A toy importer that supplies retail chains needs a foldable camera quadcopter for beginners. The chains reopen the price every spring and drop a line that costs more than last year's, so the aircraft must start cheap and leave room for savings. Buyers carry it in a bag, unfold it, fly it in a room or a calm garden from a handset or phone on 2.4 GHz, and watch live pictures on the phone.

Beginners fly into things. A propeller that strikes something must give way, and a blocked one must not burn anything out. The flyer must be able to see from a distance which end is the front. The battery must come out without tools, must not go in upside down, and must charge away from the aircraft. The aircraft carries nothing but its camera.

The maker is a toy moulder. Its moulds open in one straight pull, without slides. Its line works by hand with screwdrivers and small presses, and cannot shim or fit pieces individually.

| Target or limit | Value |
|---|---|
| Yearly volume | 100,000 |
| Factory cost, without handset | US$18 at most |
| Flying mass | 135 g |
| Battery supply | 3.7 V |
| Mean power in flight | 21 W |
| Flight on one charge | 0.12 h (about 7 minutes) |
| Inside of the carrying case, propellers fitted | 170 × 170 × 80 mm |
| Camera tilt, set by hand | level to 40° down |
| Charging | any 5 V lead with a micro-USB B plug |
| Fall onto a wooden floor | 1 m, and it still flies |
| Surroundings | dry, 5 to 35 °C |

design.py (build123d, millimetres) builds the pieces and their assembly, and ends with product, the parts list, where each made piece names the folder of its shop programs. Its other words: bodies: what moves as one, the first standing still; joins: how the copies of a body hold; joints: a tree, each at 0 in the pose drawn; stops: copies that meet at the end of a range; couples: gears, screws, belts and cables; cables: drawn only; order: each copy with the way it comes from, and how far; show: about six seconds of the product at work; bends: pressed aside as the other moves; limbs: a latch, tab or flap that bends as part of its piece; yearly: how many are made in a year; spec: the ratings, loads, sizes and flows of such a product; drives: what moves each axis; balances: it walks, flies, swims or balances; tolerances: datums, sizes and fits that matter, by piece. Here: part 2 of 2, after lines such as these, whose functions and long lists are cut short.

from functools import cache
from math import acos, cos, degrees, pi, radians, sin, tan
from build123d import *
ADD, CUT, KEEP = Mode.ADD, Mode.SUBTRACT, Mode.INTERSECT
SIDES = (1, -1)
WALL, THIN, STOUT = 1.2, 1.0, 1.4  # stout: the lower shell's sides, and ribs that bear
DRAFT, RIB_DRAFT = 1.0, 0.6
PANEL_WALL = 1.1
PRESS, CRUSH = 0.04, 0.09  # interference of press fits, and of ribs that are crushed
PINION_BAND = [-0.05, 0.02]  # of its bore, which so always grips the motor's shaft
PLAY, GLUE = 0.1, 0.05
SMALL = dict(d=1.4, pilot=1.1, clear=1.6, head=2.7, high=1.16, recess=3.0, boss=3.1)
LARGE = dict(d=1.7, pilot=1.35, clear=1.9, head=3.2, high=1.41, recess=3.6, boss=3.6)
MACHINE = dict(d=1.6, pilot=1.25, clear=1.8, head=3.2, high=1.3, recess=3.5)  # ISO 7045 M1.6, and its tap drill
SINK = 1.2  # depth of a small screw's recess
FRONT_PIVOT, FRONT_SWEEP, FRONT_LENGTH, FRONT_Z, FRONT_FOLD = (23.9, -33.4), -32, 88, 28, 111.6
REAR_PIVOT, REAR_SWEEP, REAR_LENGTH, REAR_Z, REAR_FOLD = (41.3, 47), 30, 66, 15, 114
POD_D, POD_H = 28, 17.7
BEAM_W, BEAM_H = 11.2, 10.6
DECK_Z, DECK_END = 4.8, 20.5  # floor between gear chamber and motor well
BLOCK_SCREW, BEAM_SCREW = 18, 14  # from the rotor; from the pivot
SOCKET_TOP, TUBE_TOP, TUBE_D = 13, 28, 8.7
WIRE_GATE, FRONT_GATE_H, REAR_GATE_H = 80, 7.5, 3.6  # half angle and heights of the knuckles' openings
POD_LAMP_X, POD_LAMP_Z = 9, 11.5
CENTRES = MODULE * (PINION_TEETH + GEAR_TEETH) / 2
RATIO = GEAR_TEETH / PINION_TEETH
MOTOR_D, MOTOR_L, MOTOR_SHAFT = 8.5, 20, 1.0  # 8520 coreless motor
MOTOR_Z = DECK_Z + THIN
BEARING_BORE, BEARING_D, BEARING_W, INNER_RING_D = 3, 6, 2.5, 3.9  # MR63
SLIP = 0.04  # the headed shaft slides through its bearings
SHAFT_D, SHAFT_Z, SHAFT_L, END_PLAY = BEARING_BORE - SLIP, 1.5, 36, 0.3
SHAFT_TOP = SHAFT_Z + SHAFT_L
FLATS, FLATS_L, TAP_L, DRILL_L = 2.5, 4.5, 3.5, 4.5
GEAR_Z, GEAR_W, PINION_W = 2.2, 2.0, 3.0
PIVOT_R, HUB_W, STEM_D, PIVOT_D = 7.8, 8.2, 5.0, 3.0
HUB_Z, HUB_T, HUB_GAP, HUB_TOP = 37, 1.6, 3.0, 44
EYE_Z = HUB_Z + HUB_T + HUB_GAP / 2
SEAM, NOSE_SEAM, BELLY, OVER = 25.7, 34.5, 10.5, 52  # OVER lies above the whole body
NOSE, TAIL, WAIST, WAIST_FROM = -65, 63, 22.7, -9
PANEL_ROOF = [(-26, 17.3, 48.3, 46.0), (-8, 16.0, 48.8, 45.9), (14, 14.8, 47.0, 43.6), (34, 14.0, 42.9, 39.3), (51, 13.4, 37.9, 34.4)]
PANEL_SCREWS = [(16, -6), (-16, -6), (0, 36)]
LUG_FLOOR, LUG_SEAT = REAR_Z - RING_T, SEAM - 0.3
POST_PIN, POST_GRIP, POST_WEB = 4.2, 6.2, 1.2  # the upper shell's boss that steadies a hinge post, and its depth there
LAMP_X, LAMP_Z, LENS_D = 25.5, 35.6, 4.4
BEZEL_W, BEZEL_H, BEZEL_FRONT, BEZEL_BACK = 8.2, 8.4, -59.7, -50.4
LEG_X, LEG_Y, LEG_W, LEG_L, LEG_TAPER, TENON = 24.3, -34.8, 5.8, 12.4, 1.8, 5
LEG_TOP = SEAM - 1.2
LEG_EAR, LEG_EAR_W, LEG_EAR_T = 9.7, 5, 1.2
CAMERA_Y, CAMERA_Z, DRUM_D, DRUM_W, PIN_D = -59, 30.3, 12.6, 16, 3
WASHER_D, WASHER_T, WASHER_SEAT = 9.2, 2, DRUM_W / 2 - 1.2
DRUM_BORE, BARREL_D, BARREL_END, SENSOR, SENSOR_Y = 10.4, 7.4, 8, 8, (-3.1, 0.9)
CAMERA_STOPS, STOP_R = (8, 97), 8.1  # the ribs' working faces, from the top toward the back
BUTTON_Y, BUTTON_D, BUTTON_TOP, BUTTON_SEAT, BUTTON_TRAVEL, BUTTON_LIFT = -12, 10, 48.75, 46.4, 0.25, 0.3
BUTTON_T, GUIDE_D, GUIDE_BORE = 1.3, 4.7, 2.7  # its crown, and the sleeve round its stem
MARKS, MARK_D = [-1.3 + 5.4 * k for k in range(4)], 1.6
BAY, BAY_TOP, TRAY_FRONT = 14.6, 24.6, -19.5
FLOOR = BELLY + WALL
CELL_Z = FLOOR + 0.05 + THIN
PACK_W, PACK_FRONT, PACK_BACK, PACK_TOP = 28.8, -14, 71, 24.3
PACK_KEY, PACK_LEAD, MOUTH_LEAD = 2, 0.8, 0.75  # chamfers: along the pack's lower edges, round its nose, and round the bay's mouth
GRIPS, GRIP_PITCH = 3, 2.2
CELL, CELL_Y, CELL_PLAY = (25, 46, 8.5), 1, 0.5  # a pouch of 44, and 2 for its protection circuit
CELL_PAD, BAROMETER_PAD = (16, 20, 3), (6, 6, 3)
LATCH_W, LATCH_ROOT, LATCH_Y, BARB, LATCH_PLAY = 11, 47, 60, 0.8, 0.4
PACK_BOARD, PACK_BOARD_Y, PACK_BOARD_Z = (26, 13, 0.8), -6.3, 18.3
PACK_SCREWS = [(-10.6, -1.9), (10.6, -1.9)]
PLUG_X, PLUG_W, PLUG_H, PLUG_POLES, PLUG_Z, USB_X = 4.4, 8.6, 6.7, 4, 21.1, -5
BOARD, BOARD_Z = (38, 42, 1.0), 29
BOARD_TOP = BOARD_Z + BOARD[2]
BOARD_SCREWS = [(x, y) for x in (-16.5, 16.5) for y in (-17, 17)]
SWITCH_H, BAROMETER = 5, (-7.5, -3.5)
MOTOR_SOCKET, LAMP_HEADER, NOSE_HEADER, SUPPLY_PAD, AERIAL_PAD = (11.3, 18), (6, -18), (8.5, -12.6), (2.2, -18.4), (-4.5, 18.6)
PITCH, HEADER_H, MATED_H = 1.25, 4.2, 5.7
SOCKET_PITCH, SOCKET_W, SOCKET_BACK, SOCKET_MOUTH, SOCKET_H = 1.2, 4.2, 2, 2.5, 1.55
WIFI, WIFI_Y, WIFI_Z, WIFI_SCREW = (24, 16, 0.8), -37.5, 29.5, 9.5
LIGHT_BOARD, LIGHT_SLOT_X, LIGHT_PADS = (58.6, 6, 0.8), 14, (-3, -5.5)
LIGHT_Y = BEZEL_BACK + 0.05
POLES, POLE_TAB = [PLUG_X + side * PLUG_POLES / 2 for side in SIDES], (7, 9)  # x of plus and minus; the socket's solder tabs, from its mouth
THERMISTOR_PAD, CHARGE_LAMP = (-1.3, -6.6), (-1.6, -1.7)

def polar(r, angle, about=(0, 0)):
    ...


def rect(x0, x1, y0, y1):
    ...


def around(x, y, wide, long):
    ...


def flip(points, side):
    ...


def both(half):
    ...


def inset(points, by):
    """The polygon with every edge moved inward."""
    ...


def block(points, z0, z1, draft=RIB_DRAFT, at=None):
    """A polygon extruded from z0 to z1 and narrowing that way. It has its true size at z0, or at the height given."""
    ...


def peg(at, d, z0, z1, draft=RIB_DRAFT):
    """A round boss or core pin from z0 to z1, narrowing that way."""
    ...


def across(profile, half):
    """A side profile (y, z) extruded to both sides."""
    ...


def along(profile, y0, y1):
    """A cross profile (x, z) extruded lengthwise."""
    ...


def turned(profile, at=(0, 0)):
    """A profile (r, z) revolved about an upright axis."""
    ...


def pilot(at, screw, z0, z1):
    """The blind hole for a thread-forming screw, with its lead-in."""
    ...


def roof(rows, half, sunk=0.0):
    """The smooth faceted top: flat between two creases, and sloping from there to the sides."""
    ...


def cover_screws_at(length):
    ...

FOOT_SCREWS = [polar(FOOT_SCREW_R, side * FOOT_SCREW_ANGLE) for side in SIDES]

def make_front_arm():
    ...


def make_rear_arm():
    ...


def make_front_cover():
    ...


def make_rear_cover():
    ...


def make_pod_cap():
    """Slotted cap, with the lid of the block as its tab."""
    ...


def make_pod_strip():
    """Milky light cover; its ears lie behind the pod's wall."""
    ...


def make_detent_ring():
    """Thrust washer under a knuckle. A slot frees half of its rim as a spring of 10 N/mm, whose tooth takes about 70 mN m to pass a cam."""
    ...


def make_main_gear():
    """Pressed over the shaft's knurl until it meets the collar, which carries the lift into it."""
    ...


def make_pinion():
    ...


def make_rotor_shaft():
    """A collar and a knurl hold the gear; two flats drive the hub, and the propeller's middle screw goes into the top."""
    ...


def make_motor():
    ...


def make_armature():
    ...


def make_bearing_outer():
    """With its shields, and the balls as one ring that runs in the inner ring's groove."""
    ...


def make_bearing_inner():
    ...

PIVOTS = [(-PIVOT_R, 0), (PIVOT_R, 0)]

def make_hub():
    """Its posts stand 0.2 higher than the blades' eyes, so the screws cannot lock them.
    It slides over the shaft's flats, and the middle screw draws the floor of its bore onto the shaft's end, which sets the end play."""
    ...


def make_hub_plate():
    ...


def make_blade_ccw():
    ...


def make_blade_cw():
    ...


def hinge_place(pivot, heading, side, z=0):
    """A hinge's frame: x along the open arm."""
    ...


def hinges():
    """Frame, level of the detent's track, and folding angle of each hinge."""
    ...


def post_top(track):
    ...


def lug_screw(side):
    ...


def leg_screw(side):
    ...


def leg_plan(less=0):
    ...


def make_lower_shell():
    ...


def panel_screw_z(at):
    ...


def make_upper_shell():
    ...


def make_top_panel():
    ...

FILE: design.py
def make_button():
    """It rests on the switch with its flange clear of the panel, so that tolerances cannot press the switch; it is flush, so that a flat face cannot."""
    r, brim = BUTTON_D / 2, BUTTON_SEAT - BUTTON_LIFT
    flange = brim - THIN
    foot, under = BOARD_TOP + SWITCH_H, BUTTON_TOP - BUTTON_T
    with BuildPart() as part:
        with BuildSketch(Plane.XZ):
            with BuildLine():
                rim = Polyline((r - 1.3, BUTTON_TOP - 0.25), (r - 1, BUTTON_TOP), (r - 0.3, BUTTON_TOP), (r, BUTTON_TOP - 0.3), (r, brim), (r + 1.1, brim),
                               (r + 1.1, flange), (r - THIN, flange), (r - THIN - 0.05, under), (1.1, under), (0.9, foot), (0, foot), (0, BUTTON_TOP))
                TangentArc(rim @ 1, rim @ 0, tangent=(1, 0))
            make_face()
        revolve(axis=Axis.Z)
    return part.part


def make_light_guide():
    """Four rods on a bar lead the status lamps' light to the top panel; built about the aircraft's origin."""
    with BuildPart() as part:
        for y in MARKS:
            add(peg((0, y), MARK_D, BOARD_TOP + 10, OVER, 0) & roof(PANEL_ROOF, 22, 0.03))
            add(peg((0, y), 2.2, BOARD_TOP + 1.6, OVER, 0) & roof(PANEL_ROOF, 22, PANEL_WALL + 0.03))
        add(block(rect(-0.6, 0.6, MARKS[0], MARKS[-1]), BOARD_TOP + 11, BOARD_TOP + 14, 0))
    return part.part


def tray_holes():
    return [peg(at, LARGE["clear"] + 0.1, BAY_TOP, BOARD_Z) for at in BOARD_SCREWS]


def tray_lead_in():
    return across([(TAIL - 0.5, BAY_TOP), (TAIL + 0.5, BAY_TOP), (TAIL + 0.5, BAY_TOP + 1)], BAY)


def make_board_tray():
    """Roof of the battery bay."""
    half, top = BAY + 1.2, BAY_TOP + THIN
    with BuildPart() as part:
        with BuildSketch(Plane.XY.offset(BAY_TOP)):
            Polygon(*both([(half, TRAY_FRONT), (half, TAIL - 1.4), (BAY - 0.1, TAIL - 1.4), (BAY - 0.1, TAIL)]), align=None)
            with Locations(*BOARD_SCREWS):
                Circle(2.3)
            with Locations((0, 23)), GridLocations(14, 25, 2, 3):
                RectangleRounded(11, 22, 2, mode=CUT)
        extrude(amount=THIN)
        add([peg(at, 4.1, top, BOARD_Z) for at in BOARD_SCREWS])
        add([*tray_holes(), tray_lead_in()], mode=CUT)
    return part.part


def make_leg():
    """A hollow blade on two tenons; it hides the front hinge's screw."""
    with BuildPart() as part:
        add(block(leg_plan(), LEG_TOP, 0, LEG_TAPER))
        fillet([e for e in part.edges() if e.bounding_box().size.Z > 1], 1.3)
        fillet(part.edges().group_by(Axis.Z)[0], 0.8)
        with BuildSketch(Plane.XY.offset(LEG_TOP)):  # ear for its screw
            with Locations((-LEG_EAR / 2, 0)):
                SlotCenterToCenter(LEG_EAR, LEG_EAR_W)
            with Locations((-LEG_EAR, 0)):
                Circle(SMALL["clear"] / 2, mode=CUT)
        extrude(amount=-LEG_EAR_T)
        add(block(leg_plan(THIN), LEG_TOP, 1.2, LEG_TAPER), mode=CUT)
    return part.part


def bezel_notch():
    """The lamp on the light board passes through it on its way in.."""
    return block(rect(-2.2, 2.2, 0, BEZEL_H), 0, 1.2, 3)


def make_bezel():
    """Built along z from its back; a lug under it hooks into the lower shell."""
    long = BEZEL_BACK - BEZEL_FRONT
    with BuildPart() as part:
        with BuildSketch():
            RectangleRounded(BEZEL_W, BEZEL_H, 0.7)
        extrude(amount=long, taper=RIB_DRAFT)
        add(block(rect(-2, 2, -BEZEL_H / 2 - 1.2, 0), 0, THIN, 0))
        add(block(around(0, 0, BEZEL_W - 2 * WALL, BEZEL_H - 2 * WALL), 0, long - WALL), mode=CUT)
        add([peg((0, 0), LENS_D + GLUE, long - WALL, long, 0), bezel_notch()], mode=CUT)
    return part.part


def make_lens():
    """Built along z from the shoulder that meets the bezel's inside."""
    r = LENS_D / 2
    with BuildPart() as part:
        with BuildSketch(Plane.XZ):
            with BuildLine():
                side = Polyline((r, WALL + 0.1), (r, 0), (r + 0.45, 0), (r + 0.45, -WALL), (r - WALL, -WALL), (r - WALL - 0.1, 0.7), (0, 0.9), (0, WALL + 1.1))
                TangentArc(side @ 1, side @ 0, tangent=(1, 0))
            make_face()
        revolve(axis=Axis.Z)
    return part.part


# ---------------------------------------------------------------- camera

def camera_openings():
    """For the lens barrel and the ribbon; the drum's axis is z, and it looks along -y."""
    return [Solid.make_cylinder(BARREL_D / 2 + 0.03, 6, Plane((0, -2.5, 0), z_dir=(0, -1, 0))),
            block(rect(-1.2, 1.2, 4, 9), -2.6, 2.6, 0)]


def camera_half(up):
    """Built along z from the joint face; up says whether +x or -x comes to lie on top."""
    half, floor = DRUM_W / 2, WASHER_SEAT - THIN
    with BuildPart() as part:
        add(peg((0, 0), DRUM_D, 0, half))
        add(peg((0, 0), WASHER_D + 0.4, half, WASHER_SEAT), mode=CUT)
        add(peg((0, 0), PIN_D, WASHER_SEAT, half + 1.7, 0))
        # two ribs are the stops at the ends of the tilt
        for angle, side in zip(CAMERA_STOPS, SIDES):
            root, tip = polar(5, angle), polar(STOP_R, angle)
            add(block(flip([root, tip, polar(1.2, angle + side * 90, tip), polar(1.2, angle + side * 90, root)], up), 0, half, 0.5))
        add(peg((0, 0), DRUM_BORE, 0, floor), mode=CUT)
        add(block(rect(-3, 3, SENSOR_Y[1] + 0.03, SENSOR_Y[1] + THIN), floor, 2.8, 0.5, at=2.8))
        add(block(rect(-0.5, 0.5, SENSOR_Y[0] + 0.8, SENSOR_Y[1] + 0.5), floor, SENSOR / 2, 0))
        add(camera_openings(), mode=CUT)
    return part.part


def make_camera_left():
    return camera_half(-1)


def make_camera_right():
    return camera_half(1)


def make_camera_washer():
    """Foam, squeezed by 30 % between drum and cheek."""
    with BuildPart() as part:
        with BuildSketch():
            Circle(WASHER_D / 2)
            Circle(PIN_D / 2, mode=CUT)
        extrude(amount=WASHER_T)
    return part.part


def make_camera_module():
    with BuildPart() as part:
        add(block(rect(-SENSOR / 2, SENSOR / 2, *SENSOR_Y), -SENSOR / 2, SENSOR / 2, 0))
        r = BARREL_D / 2
        with BuildSketch():
            Polygon((0, SENSOR_Y[0]), (r, SENSOR_Y[0]), (r, 0.9 - BARREL_END), (r - 0.6, 0.5 - BARREL_END), (r - 0.9, -BARREL_END), (1.9, -BARREL_END), (1.5, 0.5 - BARREL_END), (0, 0.2 - BARREL_END), align=None)
        revolve(axis=Axis.Y)
    return part.part


# ---------------------------------------------------------------- battery

def pack_plan(less):
    return inset(rect(-PACK_W / 2, PACK_W / 2, PACK_FRONT, PACK_BACK), less)


def pack_section(less):
    """Its two lower edges are chamfered, as the key."""
    half, low = PACK_W / 2, FLOOR + 0.05
    return inset(both([(half - PACK_KEY, low), (half, low + PACK_KEY), (half, PACK_TOP + 0.3)]), less)


def pack_hull():
    """The keyed section, with the lead-in round the nose."""
    stations = ((PACK_FRONT, PACK_LEAD), (PACK_FRONT + PACK_LEAD, 0), (PACK_BACK, 0))
    return Solid.make_loft([Wire.make_polygon([(x, y, z) for x, z in pack_section(less)]) for y, less in stations], ruled=True)


def pack_room():
    return block(pack_plan(THIN), PACK_TOP - THIN, CELL_Z) & along(pack_section(THIN), PACK_FRONT, PACK_BACK)


def pack_openings():
    """For the power socket and the micro-USB B socket."""
    top = PACK_BOARD_Z + PACK_BOARD[2]
    return [block(around(x, PACK_FRONT, wide, 4), PACK_TOP, top - 0.1, DRAFT, at=top) for x, wide in ((PLUG_X, PLUG_W - 1), (USB_X, 8.2))]


def make_battery_case():
    top, low = PACK_TOP - THIN, FLOOR + 0.05
    with BuildPart() as part:
        add(block(pack_plan(0), top, low) & pack_hull())
        with Locations((0, PACK_BACK - 0.9 - GRIP_PITCH)), GridLocations(PACK_W + 0.4, GRIP_PITCH, 2, GRIPS):  # finger ribs behind the tail
            add(block(around(0, 0, 1.6, 1.2), top, low + PACK_KEY + 0.5))
        add(pack_room(), mode=CUT)
        add(pack_openings(), mode=CUT)
        # latch: a tongue of the floor, with a barb that leads in and catches square
        with BuildSketch(Plane.XY.offset(low)):
            Polygon(*rect(-LATCH_W / 2 - 1, LATCH_W / 2 + 1, LATCH_ROOT, LATCH_Y + 1.6), align=None)
            Polygon(*rect(-LATCH_W / 2, LATCH_W / 2, LATCH_ROOT, LATCH_Y + 0.6), align=None, mode=CUT)
        extrude(amount=THIN, mode=CUT)
        add(across([(LATCH_Y - 4, low), (LATCH_Y - 1.2, low - BARB), (LATCH_Y, low - BARB), (LATCH_Y, low)], LATCH_W / 2 - 0.5))
        add([peg(at, SMALL["boss"] + 0.1, low + THIN, PACK_BOARD_Z) for at in PACK_SCREWS])
        add([pilot(at, SMALL, PACK_BOARD_Z, low + THIN) for at in PACK_SCREWS], mode=CUT)
        for x, wide in ((PLUG_X, 7), (USB_X, 3)):  # props under the two sockets, clear of their legs
            add(block(around(x, PACK_FRONT + 2.8, wide, STOUT), low + THIN, PACK_BOARD_Z))
        for side in SIDES:  # the cell lies between these
            for y in (CELL_Y - CELL_PLAY - 0.55, CELL_Y + CELL[1] + CELL_PLAY + 0.55):
                add(block(flip(rect(7.5, PACK_W / 2 - 0.6, y - 0.55, y + 0.55), side), low + THIN, low + 5) & pack_hull())
    return part.part


def make_battery_lid():
    low = PACK_TOP - THIN
    with BuildPart() as part:
        add(block(pack_plan(0), low, PACK_TOP, 0) & pack_hull())
        add(peg(CHARGE_LAMP, 2, low, PACK_TOP, 0), mode=CUT)  # the charger's lamp shows through it
        with BuildSketch(Plane.XY.offset(low)):  # locating lip
            Polygon(*pack_plan(THIN + 0.05), align=None)
            Polygon(*pack_plan(THIN + 0.05 + WALL), align=None, mode=CUT)
            Polygon(*rect(-10.5, 10.5, PACK_FRONT, PACK_FRONT + 3), align=None, mode=CUT)
        extrude(amount=-1.2)
        add(peg((0, LATCH_Y - 1.5), 2.4, low, CELL_Z + 1.15))  # keeps a finger from overbending the latch
    return part.part


def make_cell():
    with BuildPart() as part:
        Box(*CELL, align=(Align.CENTER, Align.MIN, Align.MIN))
        fillet(part.edges().filter_by(Axis.Y), 2)
    return part.part


def pad(size):
    with BuildPart() as part:
        with BuildSketch():
            RectangleRounded(*size[:2], 1)
        extrude(amount=size[2])
    return part.part


def make_cell_pad():
    return pad(CELL_PAD)


def make_barometer_pad():
    return pad(BAROMETER_PAD)


def make_battery_socket():
    """Two-pole blade socket with a solder tab behind each pole; its origin is the middle of its mouth."""
    with BuildPart() as part:
        add(block(rect(0.6 - PLUG_W / 2, PLUG_W / 2 - 0.6, 0, POLE_TAB[0]), -2, 2, 0))
        add([block(rect(side * PLUG_POLES / 2 - 0.3, side * PLUG_POLES / 2 + 0.3, *POLE_TAB), -1, 1, 0) for side in SIDES])
        add([block(rect(side * PLUG_POLES / 2 - 0.3, side * PLUG_POLES / 2 + 0.3, 0, 5.5), -1.3, 1.3, 0) for side in SIDES], mode=CUT)
    return part.part


def make_battery_plug():
    with BuildPart() as part:
        add(block(rect(-PLUG_W / 2 + 0.05, PLUG_W / 2 - 0.05, -5, -0.15), -PLUG_H / 2, PLUG_H / 2, 0))
        add(block(rect(-PLUG_W / 2 - 1.3, PLUG_W / 2 + 1.3, -3.2, -1.65), -PLUG_H / 2, PLUG_H / 2, 0))
        add([block(rect(side * PLUG_POLES / 2 - 0.28, side * PLUG_POLES / 2 + 0.28, -1, 5), -1.2, 1.2, 0) for side in SIDES])
    return part.part


# ---------------------------------------------------------------- boards and small bought parts

def board(size, holes=(), d=0):
    with BuildPart() as part:
        with BuildSketch():
            RectangleRounded(*size[:2], 1)
            for at in holes:
                with Locations(at):
                    Circle(d / 2, mode=CUT)
        extrude(amount=size[2])
    return part.part


PACK_HOLES = [(x, y - PACK_BOARD_Y) for x, y in PACK_SCREWS]


def make_flight_board():
    return board(BOARD, BOARD_SCREWS, LARGE["clear"])


def make_light_board():
    return board(LIGHT_BOARD)


def make_pack_board():
    return board(PACK_BOARD, PACK_HOLES, SMALL["clear"])


def make_wifi_board():
    with BuildPart() as part:
        add(board(WIFI, [(side * WIFI_SCREW, 2) for side in SIDES], SMALL["clear"]))
        top = WIFI[2]
        add([block(around(0, 1.5, 12, 9), top, top + 1.6, 0), block(around(0, 1.5 - WIFI[1] / 2, 9, 3), top, top + 1.2, 0)])
    return part.part


def header(poles):
    """A shrouded header; the slot in one wall keys its plug."""
    with BuildPart() as part:
        add(block(around(0, 0, PITCH * (poles - 1) + 3, 3.2), 0, HEADER_H, 0))
        add([block(around(0, 0, PITCH * (poles - 1) + 2, 2.3), 1.2, HEADER_H, 0), block(around(0, 1.5, PITCH * (poles - 1), 1), 1.2, HEADER_H, 0)], mode=CUT)
    return part.part


def lead_plug(poles):
    with BuildPart() as part:
        add([block(around(0, 0, PITCH * (poles - 1) + 2 + PRESS, 2.3 + PRESS), 1.2, MATED_H, 0), block(around(0, 1.2, PITCH * (poles - 1) - 0.1, 0.8), 1.6, MATED_H, 0)])
    return part.part


def make_motor_socket():
    """The plug drops in from above, and its leads leave flat toward -y."""
    half = SOCKET_W / 2
    with BuildPart() as part:
        add(block(rect(-half, half, -SOCKET_MOUTH, SOCKET_BACK), 0, SOCKET_H - 0.15, 0))
        add([block(rect(0.5 - half, half - 0.5, 0.4 - SOCKET_MOUTH, SOCKET_BACK - 0.6), 0.3, SOCKET_H, 0), block(around(0, -SOCKET_MOUTH, 2.4, 1), 0.3, SOCKET_H, 0)], mode=CUT)
    return part.part


def make_motor_plug():
    half = SOCKET_W / 2 - 0.5
    with BuildPart() as part:
        add([block(inset(rect(-half, half, 0.4 - SOCKET_MOUTH, SOCKET_BACK - 0.6), -PRESS / 2), 0.3, SOCKET_H, 0), block(rect(-1.15, 1.15, -SOCKET_MOUTH, 0), 0.3, SOCKET_H, 0)])
    return part.part


def make_switch():
    with BuildPart() as part:
        add(block(around(0, 0, 6, 6), 0, 3.5, 0))
        add(peg((0, 0), 3.56, 3 - BUTTON_TRAVEL, 3.5, 0), mode=CUT)
    return part.part


def make_switch_plunger():
    with BuildPart() as part:
        add(peg((0, 0), 3.5, 3, SWITCH_H, 0))
    return part.part


def make_pod_lamp():
    with BuildPart() as part:
        add([peg((0, 0), 3.8, 0, 1, 0), peg((0, 0), 3, 1, 5.16, 0)])
        fillet(part.edges().group_by(Axis.Z)[-1], 1.45)
        add([peg((side * 1.25, 0), 0.5, 0, -4, 0) for side in SIDES])
    return part.part


def make_screw(screw, long):
    r, head, high = screw["d"] / 2, screw["head"] / 2, screw["high"]
    point = [(r - 0.2, -long), (r, 0.2 - long)] if screw is MACHINE else [(0.15, -long), (r, 1.6 * r - long)]
    with BuildPart() as part:
        add(turned([(0, -long), *point, (r, 0), (head, 0), (head, 0.55 * high), (0.68 * head, high), (0, high)]))
        with PolarLocations(0, 2, 0, 180):
            add(block(around(0, 0, 1.1 * head, 0.36), high, 0.45 * high, 10), mode=CUT)
    return part.part


# ---------------------------------------------------------------- the pose

# name, side, pivot, heading, length, underside, hand of the rotor, angle of the hub, folds of its two blades
ARMS = [("front left", 1, FRONT_PIVOT, FRONT_SWEEP, FRONT_LENGTH, FRONT_Z, -1, 136, (-74, 72)),
        ("front right", -1, FRONT_PIVOT, FRONT_SWEEP, FRONT_LENGTH, FRONT_Z, 1, 57, (-36, -71)),
        ("rear left", 1, REAR_PIVOT, REAR_SWEEP, REAR_LENGTH, REAR_Z, 1, 127, (-81, 73)),
        ("rear right", -1, REAR_PIVOT, REAR_SWEEP, REAR_LENGTH, REAR_Z, -1, 64, (-48, -113))]
KNUCKLES = [hinge_place(pivot, heading, side, z) for _, side, pivot, heading, _, z, *_ in ARMS]
PODS = [knuckle * Pos(row[4], 0) for knuckle, row in zip(KNUCKLES, ARMS)]
HUBS = [Location(pod.position, (0, 0, row[7])) for pod, row in zip(PODS, ARMS)]
BLADES = [(row[6], hub * Rot(0, 0, 180 * k) * Pos(PIVOT_R, 0) * Rot(0, 0, fold)) for hub, row in zip(HUBS, ARMS) for k, fold in enumerate(row[8])]
MOTORS = [pod * Pos(-CENTRES, 0, MOTOR_Z) for pod in PODS]
BEARINGS = [pod * Pos(0, 0, z) for pod in PODS for z in (DECK_Z, TUBE_TOP - BEARING_W)]
CAMERA = Pos(0, CAMERA_Y, CAMERA_Z)
UPSIDE_DOWN, FACING_FRONT = Rot(180, 0, 0), Rot(90, 0, 0)
MOTOR_SOCKETS = [Location((side * MOTOR_SOCKET[0], end * MOTOR_SOCKET[1], BOARD_TOP), (0, 0, 90 + 90 * end)) for end in (-1, 1) for side in SIDES]
WIDE_HEADER = Pos(*NOSE_HEADER, BOARD_TOP)  # four poles, for the Wi-Fi board
LIGHT_HEADER = Pos(-NOSE_HEADER[0] - PITCH / 2, NOSE_HEADER[1], BOARD_TOP)  # three poles, for the light board
HEADERS = [Location((*flip([LAMP_HEADER], side)[0], BOARD_TOP), (0, 0, 90 * side)) for side in SIDES]  # two poles, for the pod lamps

if __name__ == "__main__":
    front_arm, rear_arm, front_cover, rear_cover = make_front_arm(), make_rear_arm(), make_front_cover(), make_rear_cover()
    cap, strip, lamp, ring = make_pod_cap(), make_pod_strip(), make_pod_lamp(), make_detent_ring()
    motor, armature, pinion, gear, shaft = make_motor(), make_armature(), make_pinion(), make_main_gear(), make_rotor_shaft()
    outer_ring, inner_ring = make_bearing_outer(), make_bearing_inner()
    hub, plate, blade_ccw, blade_cw = make_hub(), make_hub_plate(), make_blade_ccw(), make_blade_cw()
    leg, bezel, lens, washer = make_leg(), make_bezel(), make_lens(), make_camera_washer()
    header_2, plug_2, motor_socket, motor_plug = header(2), lead_plug(2), make_motor_socket(), make_motor_plug()
    short, medium, shaft_screw = make_screw(SMALL, 4), make_screw(SMALL, 6), make_screw(MACHINE, 8)
    shell_screw, board_screw = make_screw(LARGE, 6), make_screw(LARGE, 10)
    assembly = Compound(children=[
        Location() * make_lower_shell(),  # Lower shell-1
        Location() * make_upper_shell(),  # Upper shell-1
        Location() * make_top_panel(),  # Top panel-1
        Pos(0, BUTTON_Y) * make_button(),  # Button-1
        Location() * make_light_guide(),  # Light guide-1
        Location() * make_board_tray(),  # Board tray-1
        Pos(0, 0, BOARD_Z) * make_flight_board(),  # Flight board-1
        Pos(0, BUTTON_Y, BOARD_TOP) * make_switch(),  # Switch-1
        Pos(0, BUTTON_Y, BOARD_TOP) * make_switch_plunger(),  # Switch plunger-1
        Pos(*BAROMETER, BOARD_TOP) * make_barometer_pad(),  # Barometer foam-1
        *[place * motor_socket for place in MOTOR_SOCKETS],  # Motor socket
        *[place * motor_plug for place in MOTOR_SOCKETS],  # Motor plug

        WIDE_HEADER * header(4),  # Wide header-1
        WIDE_HEADER * lead_plug(4),  # Wide plug-1
        LIGHT_HEADER * header(3),  # Light header-1
        LIGHT_HEADER * lead_plug(3),  # Light plug-1
        *[place * header_2 for place in HEADERS],  # Header
        *[place * plug_2 for place in HEADERS],  # Lead plug
        Pos(0, WIFI_Y, WIFI_Z) * make_wifi_board(),  # Wi-Fi board-1
        Pos(0, LIGHT_Y + LIGHT_BOARD[2], LAMP_Z) * FACING_FRONT * make_light_board(),  # Light board-1
        *[Pos(side * LAMP_X, BEZEL_BACK, LAMP_Z) * FACING_FRONT * bezel for side in SIDES],  # Bezel
        *[Pos(side * LAMP_X, BEZEL_FRONT + WALL, LAMP_Z) * FACING_FRONT * lens for side in SIDES],  # Lens
        *[Pos(side * LEG_X, LEG_Y) * Rot(0, 0, 90 - 90 * side) * leg for side in SIDES],  # Leg
        CAMERA * Rot(0, 90, 0) * make_camera_left(),  # Camera half left-1
        CAMERA * Rot(0, -90, 0) * make_camera_right(),  # Camera half right-1
        CAMERA * make_camera_module(),  # Camera module-1
        *[CAMERA * Rot(0, 90 * side, 0) * Pos(0, 0, WASHER_SEAT) * washer for side in SIDES],  # Camera washer
        Location() * make_battery_case(),  # Battery case-1
        Location() * make_battery_lid(),  # Battery lid-1
        Pos(0, CELL_Y, CELL_Z) * make_cell(),  # Cell-1
        Pos(0, CELL_Y + CELL[1] / 2, CELL_Z + CELL[2]) * make_cell_pad(),  # Cell foam-1
        Pos(0, PACK_BOARD_Y, PACK_BOARD_Z) * make_pack_board(),  # Pack board-1
        Pos(PLUG_X, PACK_FRONT, PLUG_Z) * make_battery_socket(),  # Battery socket-1
        Pos(PLUG_X, PACK_FRONT, PLUG_Z) * make_battery_plug(),  # Battery plug-1
        *[pod * front_arm for pod in PODS[:2]],  # Front arm
        *[pod * rear_arm for pod in PODS[2:]],  # Rear arm
        *[pod * front_cover for pod in PODS[:2]],  # Front cover
        *[pod * rear_cover for pod in PODS[2:]],  # Rear cover
        *[pod * cap for pod in PODS],  # Pod cap
        *[pod * strip for pod in PODS[:2]],  # Pod strip
        *[pod * Pos(POD_LAMP_X, 0, POD_LAMP_Z) * lamp for pod in PODS[:2]],  # Pod lamp
        *[knuckle * ring for knuckle in KNUCKLES],  # Detent ring
        *[place * motor for place in MOTORS],  # Motor
        *[place * armature for place in MOTORS],  # Armature
        *[pod * Pos(-CENTRES, 0) * pinion for pod in PODS],  # Pinion
        *[pod * gear for pod in PODS],  # Main gear
        *[place * shaft for place in HUBS],  # Rotor shaft
        *[place * outer_ring for place in BEARINGS],  # Bearing outer ring
        *[place * inner_ring for place in BEARINGS],  # Bearing inner ring
        *[place * hub for place in HUBS],  # Hub
        *[place * plate for place in HUBS],  # Hub plate
        *[place * blade_ccw for hand, place in BLADES if hand > 0],  # Blade CCW
        *[place * blade_cw for hand, place in BLADES if hand < 0],  # Blade CW
        *[place * Pos(*at, HUB_TOP - SINK) * short for place in HUBS for at in PIVOTS],  # Hub screw
        *[place * Pos(0, 0, HUB_TOP - SINK) * shaft_screw for place in HUBS],  # Shaft screw
        *[pod * Pos(-BLOCK_SCREW, 0, POD_H - SINK) * medium for pod in PODS],  # Cap screw
        *[pod * Pos(*at, SINK) * UPSIDE_DOWN * short for pod, row in zip(PODS, ARMS) for at in cover_screws_at(row[4])],  # Cover screw
        *[pod * Pos(*at) * UPSIDE_DOWN * short for pod in PODS[2:] for at in FOOT_SCREWS],  # Foot screw
        *[place * Pos(0, 0, post_top(track) - POST_GRIP - POST_WEB) * UPSIDE_DOWN * shell_screw for place, track, _ in hinges()],  # Hinge screw
        *[Pos(*lug_screw(side), LUG_SEAT) * medium for side in SIDES],  # Lug screw
        *[Pos(*leg_screw(side), LEG_TOP - LEG_EAR_T) * UPSIDE_DOWN * short for side in SIDES],  # Leg screw
        *[Pos(*at, panel_screw_z(at) - 1.9) * UPSIDE_DOWN * shell_screw for at in PANEL_SCREWS],  # Panel screw
        *[Pos(*at, BOARD_TOP) * board_screw for at in BOARD_SCREWS],  # Board screw
        *[Pos(side * WIFI_SCREW, WIFI_Y + 2, WIFI_Z + WIFI[2]) * short for side in SIDES],  # Wi-Fi screw
        *[Pos(*at, PACK_BOARD_Z + PACK_BOARD[2]) * short for at in PACK_SCREWS],  # Pack screw
    ])


# ---------------------------------------------------------------- the product

GREY, BLACK, MILKY = "#4c5051 plastic", "#262628 plastic", "#e8eaee plastic"
UP, DOWN = [0, 0, 1], [0, 0, -1]
CAMERA_TILT = (-10, 45)
BLADE_STOW = 82
BLADE_FOLD = (111, 130)  # from straight out: toward the trailing edge, toward the leading edge


def spot(place, *at):
    return [round(v, 2) for v in (place * Pos(*at)).position]


def way(place, *toward):
    return [round(v, 3) for v in ((place * Pos(*toward)).position - place.position).normalized()]


def copies(name, *numbers):
    return [f"{name}-{n}" for n in numbers]


def one_by_one(names, come_from, travel):
    return [{"put": [name], "from": come_from, "travel": travel} for name in names]


def stowed(k, turns=0):
    """Joint values that lay a rotor's blades side by side for folding: inward over a front arm, outward from a rear one."""
    name, side, _, sweep, _, _, hand, angle, folds = ARMS[k]
    heading = (sweep if side > 0 else 180 - sweep) + 180 * (k < 2)
    return {f"{name} rotor": hand * (heading + 90 - angle) % 360 + 360 * turns,
            f"{name} blade A": hand * (-BLADE_STOW - folds[0]), f"{name} blade B": hand * (BLADE_STOW - folds[1])}


def made(name, material, finish, **more):
    return {name: {"folder": name.lower().replace(" ", "_"), "material": material, "finish": finish, **more}}


MOTOR = "coreless DC motor 8520, 3.7 V, 2.5 A, 14000 rpm a volt"
BEARING = "ball bearing MR63ZZ 3 x 6 x 2.5"
SWITCH = "tactile switch 6 x 6 x 5 SMD, 1.6 N"
pieces = {
    **made("Lower shell", "ABS", GREY), **made("Upper shell", "ABS", GREY), **made("Top panel", "ABS", GREY),
    **made("Button", "ABS", BLACK), **made("Light guide", "PC", "#e0b060 plastic"), **made("Board tray", "ABS", BLACK),
    **made("Bezel", "ABS", BLACK), **made("Lens", "PC", MILKY), **made("Leg", "ABS", "#303233 plastic"),
    **made("Camera half left", "ABS", GREY), **made("Camera half right", "ABS", GREY),
    **made("Battery case", "ABS", GREY), **made("Battery lid", "ABS", GREY),
    **made("Front arm", "ABS", GREY), **made("Rear arm", "ABS", GREY), **made("Front cover", "ABS", GREY), **made("Rear cover", "ABS", GREY),
    **made("Pod cap", "ABS", "#5e5b58 paint"), **made("Pod strip", "PC", MILKY),
    **made("Detent ring", "acetal (POM)", GREY, flexible=True),
    **made("Pinion", "PA6", "white plastic"), **made("Main gear", "acetal (POM)", "white plastic"),
    **made("Rotor shaft", "aluminium 6061-T6", "aluminium",
           threads=[{"male": False, "d": MACHINE["d"], "pitch": 0.35, "from": [0, 0, SHAFT_TOP], "to": [0, 0, SHAFT_TOP - TAP_L]}]),
    **made("Hub", "ABS", BLACK), **made("Hub plate", "ABS", BLACK), **made("Blade CCW", "PP", BLACK), **made("Blade CW", "PP", BLACK),
    **made("Flight board", "FR4", "green"), **made("Light board", "FR4", "green"), **made("Pack board", "FR4", "green"),
    **made("Cell foam", "foam", "black foam"), **made("Barometer foam", "foam", "black foam"), **made("Camera washer", "foam", "black foam"),
    "Motor": {"bought": MOTOR, "material": "steel", "finish": "nickel", "grams": 4.0},
    "Armature": {"bought": MOTOR, "material": "steel", "finish": "steel", "grams": 1.0},
    "Bearing outer ring": {"bought": BEARING, "material": "steel", "finish": "steel", "grams": 0.18},
    "Bearing inner ring": {"bought": BEARING, "material": "steel", "finish": "steel", "grams": 0.09},
    "Switch": {"bought": SWITCH, "material": "PA6", "finish": "black plastic", "grams": 0.2},
    "Switch plunger": {"bought": SWITCH, "material": "PA6", "finish": "black plastic", "grams": 0.03},
    "Wi-Fi board": {"bought": "Wi-Fi video module 2.4 GHz, 3.7 V 1 W", "material": "FR4", "finish": "green plastic", "grams": 2},
    "Camera module": {"bought": "2 MP camera module 8 x 8 with lens and ribbon", "material": "PC", "finish": "#141416 plastic", "grams": 0.7},
    "Cell": {"bought": "lithium-polymer cell 852544, 3.7 V 800 mAh 25 C, with protection circuit and thermistor", "material": "aluminium", "finish": "aluminium", "grams": 18},
    "Battery socket": {"bought": "battery blade socket, 2 poles at 4 mm, 15 A", "material": "PA6", "finish": "black plastic", "grams": 0.4},
    "Battery plug": {"bought": "battery blade plug, 2 poles at 4 mm, 15 A", "material": "PA6", "finish": "black plastic", "grams": 0.5},
    **{name: {"bought": f"Molex PicoBlade {kind}, 1 A", "material": "PA6", "finish": "white plastic", "grams": grams} for name, kind, grams in [
        ("Wide header", "header 53047-0410", 0.1), ("Wide plug", "plug 51021-0400", 0.07),
        ("Light header", "header 53047-0310", 0.08), ("Light plug", "plug 51021-0300", 0.05),
        ("Header", "header 53047-0210", 0.06), ("Lead plug", "plug 51021-0200", 0.04)]},
    **{name: {"bought": f"Molex Pico-EZmate {kind}, 3 A", "material": "PA6", "finish": "black plastic", "grams": 0.03} for name, kind in [
        ("Motor socket", "header 78171-0002"), ("Motor plug", "plug 78172-0002")]},
    "Shaft screw": {"bought": "ISO7045 M1.6x8", "finish": "nickel"},
    "Pod lamp": {"bought": "LED 3", "finish": "clear"},
    **{name: {"bought": f"TAPPING {size}", "finish": "nickel"} for name, size in [
        ("Hub screw", "1.4x4"), ("Cover screw", "1.4x4"), ("Foot screw", "1.4x4"), ("Wi-Fi screw", "1.4x4"), ("Pack screw", "1.4x4"), ("Leg screw", "1.4x4"),
        ("Cap screw", "1.4x6"), ("Lug screw", "1.4x6"), ("Panel screw", "1.7x6"), ("Hinge screw", "1.7x6"), ("Board screw", "1.7x10")]},
}

SOCKETS = [*copies("Motor socket", 1, 2, 3, 4), "Wide header-1", "Light header-1", *copies("Header", 1, 2)]
PLUGS = [*copies("Motor plug", 1, 2, 3, 4), "Wide plug-1", "Light plug-1", *copies("Lead plug", 1, 2)]
PACK = ["Battery case-1", "Battery lid-1", "Cell-1", "Cell foam-1", "Pack board-1", "Battery socket-1", *copies("Pack screw", 1, 2)]
bodies = {"body": ["Lower shell-1"], "camera": ["Camera half left-1", "Camera half right-1", "Camera module-1", *copies("Camera washer", 1, 2)],
          "button": ["Button-1", "Switch plunger-1"], "battery": PACK}
joins = [["Light guide-1", "Top panel-1", "glue"], ["Switch-1", "Flight board-1", "solder"], ["Barometer foam-1", "Flight board-1", "glue"],
         ["Camera half left-1", "Camera half right-1", "glue"], ["Battery lid-1", "Battery case-1", "weld"],
         ["Cell foam-1", "Cell-1", "glue"], ["Battery socket-1", "Pack board-1", "solder"],
         ["Camera washer-1", "Camera half left-1", "glue"], ["Camera washer-2", "Camera half right-1", "glue"],  # self-adhesive
         *([f"Lens-{n}", f"Bezel-{n}", "glue"] for n in (1, 2)), *([f"Pod lamp-{n}", f"Front arm-{n}", "glue"] for n in (1, 2)),
         *([name, "Flight board-1", "solder"] for name in SOCKETS),
         *([*pair, "press"] for pair in zip(PLUGS, SOCKETS))]  # the plugs hold by their friction locks and pull out by hand
joints = [{"name": "camera tilt", "type": "hinge", "on": "body", "moves": "camera", "at": spot(CAMERA, 0, 0, 0), "axis": [1, 0, 0], "range": list(CAMERA_TILT),
           "holds_by": ["Camera washer-1", "Lower shell-1"]},
          {"name": "button", "type": "slide", "on": "body", "moves": "button", "at": [0, BUTTON_Y, BUTTON_TOP], "axis": DOWN, "range": [0, BUTTON_TRAVEL],
           "holds_by": ["Switch plunger-1", "Switch-1"]},  # the button only lies on the plunger, and can lift 0.3 off it
          {"name": "battery", "type": "slide", "on": "body", "moves": "battery", "at": [0, CELL_Y + CELL[1] / 2, CELL_Z + CELL[2] / 2], "axis": [0, 1, 0], "range": [0, 82], "comes_out": True,
           "after": {"battery latch": 4}, "holds_by": ["Battery case-1", "Lower shell-1"]}]
stops = [{"joint": "camera tilt", "at": CAMERA_TILT[0], "between": ["Camera half left-1", "Lower shell-1"]},
         {"joint": "camera tilt", "at": CAMERA_TILT[1], "between": ["Camera half left-1", "Upper shell-1"]}]
couples, drives, bends, arm_groups, propellers = [], [], [], [], []
for k, (name, side, _, _, length, _, hand, _, folds) in enumerate(ARMS):
    n, front, pod = k + 1, k < 2, PODS[k]
    kind, m = ("Front", n) if front else ("Rear", n - 2)
    beam, cover, races = f"{kind} arm-{m}", f"{kind} cover-{m}", (2 * n - 1, 2 * n)
    hub_screws, cover_screws = copies("Hub screw", *races), copies("Cover screw", *races) + copies("Foot screw", 2 * m - 1, 2 * m) * (not front)
    lights = [f"Pod lamp-{n}", f"Pod strip-{n}"] * front
    blades = copies("Blade CCW" if hand > 0 else "Blade CW", 2 * (k // 2) + 1, 2 * (k // 2) + 2)
    bodies[f"{name} arm"] = [beam, cover, *lights, *cover_screws, *copies("Bearing outer ring", *races),
                             *(f"{piece}-{n}" for piece in ("Pod cap", "Cap screw", "Motor", "Detent ring"))]
    bodies[f"{name} rotor"] = [*(f"{piece}-{n}" for piece in ("Rotor shaft", "Main gear", "Hub", "Hub plate", "Shaft screw")), *hub_screws, *copies("Bearing inner ring", *races)]
    bodies[f"{name} armature"] = [f"Armature-{n}", f"Pinion-{n}"]
    joins += [[f"Motor-{n}", beam, "press"], [f"Pinion-{n}", f"Armature-{n}", "press"], [f"Main gear-{n}", f"Rotor shaft-{n}", "press"],
              *([f"Bearing outer ring-{r}", beam, "press"] for r in races)]  # the inner rings are a slip fit, held by their balls
    fold = hinges()[k][2]
    joints += [{"name": f"{name} fold", "type": "hinge", "on": "body", "moves": f"{name} arm", "at": spot(KNUCKLES[k], 0, 0, BEAM_H / 2), "axis": UP if fold > 0 else DOWN,
                "range": [0, abs(fold)], "holds_by": [f"Detent ring-{n}", "Lower shell-1"],
                **({} if front else {"after": {**stowed(k), f"{ARMS[k - 2][0]} fold": FRONT_FOLD}})},
               {"name": f"{name} rotor", "type": "hinge", "on": f"{name} arm", "moves": f"{name} rotor", "at": spot(pod, 0, 0, 16), "axis": [0, 0, hand]},
               {"name": f"{name} motor", "type": "hinge", "on": f"{name} arm", "moves": f"{name} armature", "at": spot(MOTORS[k], 0, 0, 9), "axis": [0, 0, hand]}]
    stops += [{"joint": f"{name} fold", "at": 0, "between": [beam, "Lower shell-1"]},
              {"joint": f"{name} fold", "at": abs(fold), "between": [beam, "Upper shell-1" if front else "Lower shell-1"]}]
    for j, letter in enumerate("AB"):
        bodies[f"{name} blade {letter}"] = [blades[j]]
        joints.append({"name": f"{name} blade {letter}", "type": "hinge", "on": f"{name} rotor", "moves": f"{name} blade {letter}", "at": spot(BLADES[2 * k + j][1], 0, 0, EYE_Z),
                       "axis": [0, 0, hand], "range": [-BLADE_FOLD[0] - hand * folds[j], BLADE_FOLD[1] - hand * folds[j]],
                       "after": {f"{name} blade {'BA'[j]}": -hand * folds[1 - j]}})
    couples.append({"follows": f"{name} motor", "drive": f"{name} rotor", "ratio": -RATIO, "between": [f"Pinion-{n}", f"Main gear-{n}"]})
    # hover: 4400 rpm, 5.3 mN m, 1.5 A, 39 g of lift; full throttle: 5600 rpm, 8.5 mN m, 2.4 A, 63 g
    drives.append({"joint": f"{name} rotor", "by": [f"Motor-{n}", f"Armature-{n}"], "rated": 0.0055, "peak": 0.009, "speed": 33600, "brake": False})
    bends.append([f"Detent ring-{n}", "Lower shell-1"])  # upward, by 0.5 at most, as its tooth passes a cam
    arm_groups += [
        {"group": f"{name} motor", "steps": [{"put": [f"Motor-{n}", f"Armature-{n}"]}, {"put": [f"Pinion-{n}"], "from": DOWN, "travel": 8}]},
        {"group": f"{name} shaft", "steps": [{"put": [f"Rotor shaft-{n}"]}, {"put": [f"Main gear-{n}"], "from": UP, "travel": 40}]},
        {"group": f"{name} arm", "steps": [
            {"put": [beam]},
            *({"put": [f"Bearing outer ring-{r}", f"Bearing inner ring-{r}"], "from": come, "travel": 12} for r, come in zip(races, (DOWN, UP))),
            {"put": [f"@{name} motor"], "from": UP, "travel": 30}, {"put": [f"@{name} shaft"], "from": DOWN, "travel": 42},
            *one_by_one(lights, UP, 25), {"put": [cover], "from": DOWN, "travel": 10}, {"put": cover_screws, "from": DOWN, "travel": 18},
            *one_by_one([f"Pod cap-{n}", f"Cap screw-{n}"], UP, 26)]}]
    propellers += [{"group": f"{name} propeller", "steps": [{"put": [f"Hub-{n}"]}, *one_by_one([*blades, f"Hub plate-{n}"], UP, 20), {"put": hub_screws, "from": UP, "travel": 10}]},
                   *one_by_one([f"@{name} propeller", f"Shaft screw-{n}"], UP, 15)]

order = [
    {"put": ["Lower shell-1"]},
    *({"group": f"headlight {n}", "steps": [{"put": [f"Bezel-{n}"]}, {"put": [f"Lens-{n}"], "from": [0, 1, 0], "travel": 14}]} for n in (1, 2)),
    *one_by_one(["@headlight 1", "@headlight 2", "Light board-1"], UP, 15),
    {"group": "camera", "steps": [{"put": ["Camera half left-1"]}, *one_by_one(["Camera module-1", "Camera half right-1", "Camera washer-2"], [-1, 0, 0], 15),
                                  {"put": ["Camera washer-1"], "from": [1, 0, 0], "travel": 8}]},
    *one_by_one(["@camera", "Wi-Fi board-1"], UP, 20), {"put": copies("Wi-Fi screw", 1, 2), "from": UP, "travel": 15},
    {"group": "flight board", "steps": [{"put": ["Flight board-1"]}, {"put": ["Switch-1", "Switch plunger-1"], "from": UP, "travel": 8},
                                        {"put": [*SOCKETS, "Barometer foam-1"], "from": UP, "travel": 8}]},
    *one_by_one(["Battery plug-1", "Board tray-1", "@flight board"], UP, 25), {"put": copies("Board screw", 1, 2, 3, 4), "from": UP, "travel": 22},
    {"put": copies("Detent ring", 1, 2, 3, 4), "from": UP, "travel": 30},
    *arm_groups, *one_by_one([f"@{row[0]} arm" for row in ARMS], UP, 30), {"put": PLUGS, "from": UP, "travel": 12},
    {"group": "top", "steps": [{"put": ["Top panel-1"]}, *one_by_one(["Light guide-1", "Button-1", "Upper shell-1"], DOWN, 25),
                               {"put": copies("Panel screw", 1, 2, 3), "from": DOWN, "travel": 25}]},
    {"put": ["@top"], "from": UP, "travel": 60},
    {"put": copies("Hinge screw", 1, 2, 3, 4), "from": DOWN, "travel": 35}, {"put": copies("Lug screw", 1, 2), "from": UP, "travel": 30},
    {"put": copies("Leg", 1, 2), "from": DOWN, "travel": 25}, {"put": copies("Leg screw", 1, 2), "from": DOWN, "travel": 25}, *propellers,
    {"group": "pack board", "steps": [{"put": ["Pack board-1"]}, {"put": ["Battery socket-1"], "from": UP, "travel": 8}]},
    {"group": "battery", "steps": [{"put": ["Battery case-1"]}, {"put": ["@pack board"], "from": UP, "travel": 12}, {"put": copies("Pack screw", 1, 2), "from": UP, "travel": 12},
                                   *one_by_one(["Cell-1", "Cell foam-1", "Battery lid-1"], UP, 15)]},
    {"put": ["@battery"], "from": [0, 1, 0], "travel": 85},
]

# The one supply rail is the cell's 3.7 V: 5.5 A in hover, 10.5 A at most, by two 20 AWG leads straight to the blade socket's tabs, and two
# more from its plug to the flight board. A regulator there gives 3.0 V, 60 mA, to processor, radio, gyro and barometer.
# The pack board charges the cell from 5 V USB through the socket's legs, at 0.6 A to 4.2 V; a third lead brings it the cell's thermistor.
# Each motor is switched by its own MOSFET, through a 3 A plug and two 28 AWG leads. Its winding of 0.5 ohm would pass 7.3 A when blocked,
# so the processor reads a shunt under each MOSFET in every pulse, holds the current to 2.5 A, and stops the motors after 0.5 s at that limit.
# All four motor sockets have plus on pole 1. The leads set the direction: an anticlockwise rotor's motor has its plus lead on the other brush.
# The pod lamps (10 mA each) have two-pole plugs, with their resistors on the flight board. The light board (40 mA) carries its own resistors,
# and has a three-pole plug with the middle pole empty. All lamps share a switch that flashes them. The Wi-Fi board (300 mA)
# has a switch of its own in its plus lead, and a four-pole plug: supply, and a serial link both ways; the camera hangs on it by its ribbon.
# There is no brake or encoder; the button, held for a second, makes the processor cut all four motors.
WIRE, FINE_WIRE, SUPPLY_WIRE = 0.7, 0.6, 1.4
WRAP_R = 5.1  # of the leads round a hinge's sleeve


def run(body, place, *steps):
    return [[body, spot(place, *at), way(place, *toward)] for at, toward in steps]


def lead(colour, d, *runs):
    return {"d": d, "finish": f"{colour} rubber", "through": [step for part in runs for step in part]}


def into_plug(x, y, r):
    """From the front, over and down into a pole of an upright plug."""
    top = BOARD_TOP + MATED_H
    return [((x, y - r, top + r), (0, 1, 0)), ((x, y, top), DOWN)]


def arm_lead(k, pole):
    """Poles 0 and 1 feed the motor, 2 and 3 the pod lamp. They pass the sleeve on the side away from the fold and leave it along a tangent,
    so folding only wraps them further round it, and the edges of the knuckle's opening stay clear. That draws 10 mm from a loop of 12 or more in the body."""
    name, side, *_ = ARMS[k]
    body, s, low, front = f"{name} arm", SIDES[pole % 2], pole // 2, k < 2
    f = -1 if hinges()[k][2] > 0 else 1
    z = FRONT_GATE_H - 1.2 - pole if front else REAR_GATE_H - 0.8 * (pole + 1)
    if pole < 2:
        top = MOTOR_Z + MOTOR_L
        start = [((-8.2, s * 2.4, top), UP), ((-7.1, s * 4.45, top + 2.3), (0.47, s * 0.88, 0)), ((-6, s * 6.5, top), DOWN),
                 ((-6.6, s * 6.3, 20), (-0.3, 0, -1)), ((-12, s * 4.7, 15.4), (-1, -s * 0.2, -0.25))]
    else:
        x = POD_LAMP_X + s * 1.25
        start = [((x, s * 0.25, POD_LAMP_Z - 3.6), (0, s, 0.1)), ((x - 2, s * 5.5, 9.8), (-0.8, s * 0.7, 0.4)), ((0, s * 8, 12), (-1, 0, 0.3)),
                 ((-7, s * 6.8, 14.2), (-1, -s * 0.4, 0.1)), ((-12, s * 4.6, 14.2), (-1, -s * 0.2, -0.1))]
    start += [((-18, s * 3.6, 13.2 - 1.3 * low), (-1, -s * 0.1, -0.7)), ((-22.4 + low, s * 2.8, 9 - 0.7 * low), (-0.9, 0, -1)), ((-29, s * 2.4, 6.5 - pole), (-1, 0, 0))]
    beam = [((BEAM_SCREW + 5, f * 3.2, z), (-1, 0, 0)), ((8, f * 3.1, z), (-1, 0, 0)),
            *(((*polar(WRAP_R, f * angle), z), (*polar(1, f * (angle + 90)), 0)) for angle in (55, 85))]
    knuckle = [((-2.5, f * WRAP_R, z), (-1, 0, 0)), ((-7, f * WRAP_R, z), (-1, 0, 0))]
    x, y, flat = MOTOR_SOCKET[0] - s * SOCKET_PITCH / 2, MOTOR_SOCKET[1] + SOCKET_MOUTH, BOARD_TOP + 0.9
    if not front:
        knuckle.append(((-16, f * 6, z + 2.2), (-1, 0, 0.6)))
        inside = [((18.5, 40.5, 27 - 1.2 * pole), (-1, -0.1, 0.9)), ((9, 41, 29.6 - 0.8 * pole), (-1, 0, 0)), ((4.6, 36.4, 29.8 - 0.8 * pole), (0, -1, 0)),
                  ((x - 3, 28.5, 30.4 - 0.4 * pole), (0.8, -1, 0.15)), ((x, y, flat), (0, -1, 0))]
    elif pole < 2:
        inside = [((x - 1, -31.6 + 0.3 * s, 39.2), (-0.1, 0.1, 1)), ((x - 0.9, -28.7, 42.2), (0.1, 1, 0)),
                  ((x - 0.4, -26, 39.2), (0.1, 0, -1)), ((x, -y - 3.8, flat + 3.2), (0, 0.45, -1)), ((x, -y, flat), (0, 1, 0))]
    else:
        y = LAMP_HEADER[1] + s * side * PITCH / 2
        inside = [((10, -32.4, FRONT_Z + z + 1.4), (-1, -0.2, 0.3)), ((4.4, -34.2, FRONT_Z + z + 2.4), (-1, 0, 0.1)), ((1.4, -31.2, FRONT_Z + z + 2.8), (0, 1, 0.1)),
                  ((5.2, -27.2, FRONT_Z + z + 3.6), (0.8, 1, 0.3)), *into_plug(LAMP_HEADER[0], y, 2.6 + 0.5 * s * side)]
    inside = [((side * a, b, c), (side * u, v, w)) for (a, b, c), (u, v, w) in inside]
    colours = ("red", "blue") if ARMS[k][6] < 0 else ("black", "white")  # inner and outer pole; red and white are plus
    return lead((*colours, "yellow", "black")[pole], WIRE if pole < 2 else FINE_WIRE, run(body, PODS[k], *start), run(body, KNUCKLES[k], *beam),
                run("body", KNUCKLES[k], *knuckle), run("body", Location(), *inside))


cables = [arm_lead(k, pole) for k in range(4) for pole in range(4 if k < 2 else 2)]
for pole, colour in enumerate(("red", "black", "green", "white")):
    x, step = NOSE_HEADER[0] + PITCH * (1.5 - pole), 0.9 * (1.5 - pole)
    cables.append(lead(colour, FINE_WIRE, run("body", Location(), ((4.5 + 1.4 * step, WIFI_Y - 4, WIFI_Z + WIFI[2]), UP), ((5.5 + step, -36, 38.6), (0.1, 1, 0.5)),
                                              ((6.5 + step, -27, 39.8), (0.1, 1, 0)), ((x - 0.6, -20, 39.9), (0.2, 1, 0)), *into_plug(x, NOSE_HEADER[1], 3.6))))
for side, colour, x in zip(SIDES, ("red", "black"), POLES):
    pad_x, turn = side * SUPPLY_PAD[0], 4.8
    cables.append(lead(colour, SUPPLY_WIRE, run("battery", Location(), ((x, CELL_Y, PLUG_Z - 1), (0, -1, 0)), ((x, PACK_FRONT + POLE_TAB[1], PLUG_Z), (0, -1, 0)))))
    cables.append(lead(colour, SUPPLY_WIRE, run("body", Location(), ((x, PACK_FRONT - 5, PLUG_Z), (0, -1, 0.2)), (((x + pad_x) / 2, -25.2, 24.6), (-0.7, -1, 1.1)),
                                                ((pad_x, SUPPLY_PAD[1] - 2 * turn, 31.4), UP), ((pad_x, SUPPLY_PAD[1] - turn, 31.4 + turn), (0, 1, 0)),
                                                ((pad_x, SUPPLY_PAD[1], 31.2), DOWN), ((pad_x, SUPPLY_PAD[1], BOARD_TOP), DOWN))))
    x, pole = LIGHT_PADS[side < 0], LIGHT_HEADER.position.X + side * PITCH
    cables.append(lead(colour, FINE_WIRE, run("body", Location(), ((x, LIGHT_Y + LIGHT_BOARD[2], LAMP_Z), (0, 1, 0)), ((-6 + side * 0.6, -30, 39.6), (-0.1, 1, 0.1)),
                                              ((pole + 0.6, -20, 39.9), (-0.2, 1, 0)), *into_plug(pole, NOSE_HEADER[1], 3.6))))
cables.append(lead("yellow", FINE_WIRE, run("battery", Location(), ((THERMISTOR_PAD[0], CELL_Y, CELL_Z + 1.5), (0, -1, 0)), ((*THERMISTOR_PAD, PACK_BOARD_Z), UP))))
# the camera's ribbon, with a loop that the tilt takes up, and the radio's aerial of 31 mm, whose far end is free
cables.append(lead("orange", 0.3, run("camera", CAMERA, ((0, SENSOR_Y[1], 0), (0, 1, 0)), ((0, 6.4, 0), (0, 1, 0))),
                   run("body", Location(), ((0, -50.5, 29.8), (0, 1, 0)), ((0, -49.1, 31.3), UP), ((0, -49.1, 33.8), UP), ((0, -47.9, 35), (0, 1, 0)),
                       ((0, -46.7, 33.8), DOWN), ((0, -46.7, 32.1), DOWN), ((0, WIFI_Y - WIFI[1] / 2, WIFI_Z + WIFI[2] + 0.6), (0, 1, 0)))))
cables.append(lead("grey", FINE_WIRE, run("body", Location(), ((*AERIAL_PAD, BOARD_TOP), UP), ((AERIAL_PAD[0], AERIAL_PAD[1] + 2.2, BOARD_TOP + 2.2), (0, 1, 0)),
                                          ((-2, 34, 29), (0.2, 1, -0.3)), ((0, 47.5, BAY_TOP + THIN + 0.35), (0, 1, 0)))))

straight = {f"{row[0]} blade {letter}": -row[6] * fold for row in ARMS for letter, fold in zip("AB", row[8])}
put_away = {joint: value for k in range(4) for joint, value in stowed(k, turns=2).items()}
folds = [{f"{row[0]} fold": angle for row in rows} for rows, angle in ((ARMS[:2], FRONT_FOLD), (ARMS[2:], REAR_FOLD))]
show = [{"move": {"button": BUTTON_TRAVEL}, "seconds": 0.15}, {"move": {"button": 0}, "light": True, "seconds": 0.15},
        {"move": {**straight, "camera tilt": 40}, "seconds": 0.7},
        {"move": {**{joint: value for joint, value in put_away.items() if joint.endswith("rotor")}, "camera tilt": 0}, "seconds": 2.6, "steady": True},
        {"move": put_away, "seconds": 0.5}, *({"move": move, "seconds": 0.8} for move in folds),
        *({"move": dict.fromkeys(move, 0), "seconds": 0.6} for move in folds[::-1])]

product = {
    "name": "Folding camera quadcopter",
    "yearly": 100000,
    "pieces": pieces, "bodies": bodies, "joins": joins, "joints": joints, "stops": stops, "couples": couples, "drives": drives, "bends": bends,
    "limbs": [{"name": "battery latch", "of": "Battery case-1", "box": [[-LATCH_W / 2 - 0.4, LATCH_ROOT + 0.5, BELLY], [LATCH_W / 2 + 0.4, LATCH_Y + 1, CELL_Z + 0.2]],
               "at": [0, LATCH_ROOT + 0.5, CELL_Z - THIN / 2], "axis": [1, 0, 0], "range": [0, 5]}],
    "balances": True,  # it flies; folded, it rests on its tail
    "cables": cables, "order": order, "show": show,
    "tolerances": {"Rotor shaft": {"features": [{"at": [SHAFT_D / 2, 0, SHAFT_Z + SHAFT_L / 2], "size": [-SLIP / 2, SLIP / 2]}]},
                   "Pinion": {"features": [{"at": [(MOTOR_SHAFT - PRESS) / 2, 0, GEAR_Z + GEAR_W / 2], "size": PINION_BAND}]}},
    "spec": {"grams": 135, "volts": 3.7, "watts": 21, "run_hours": 0.12},
}
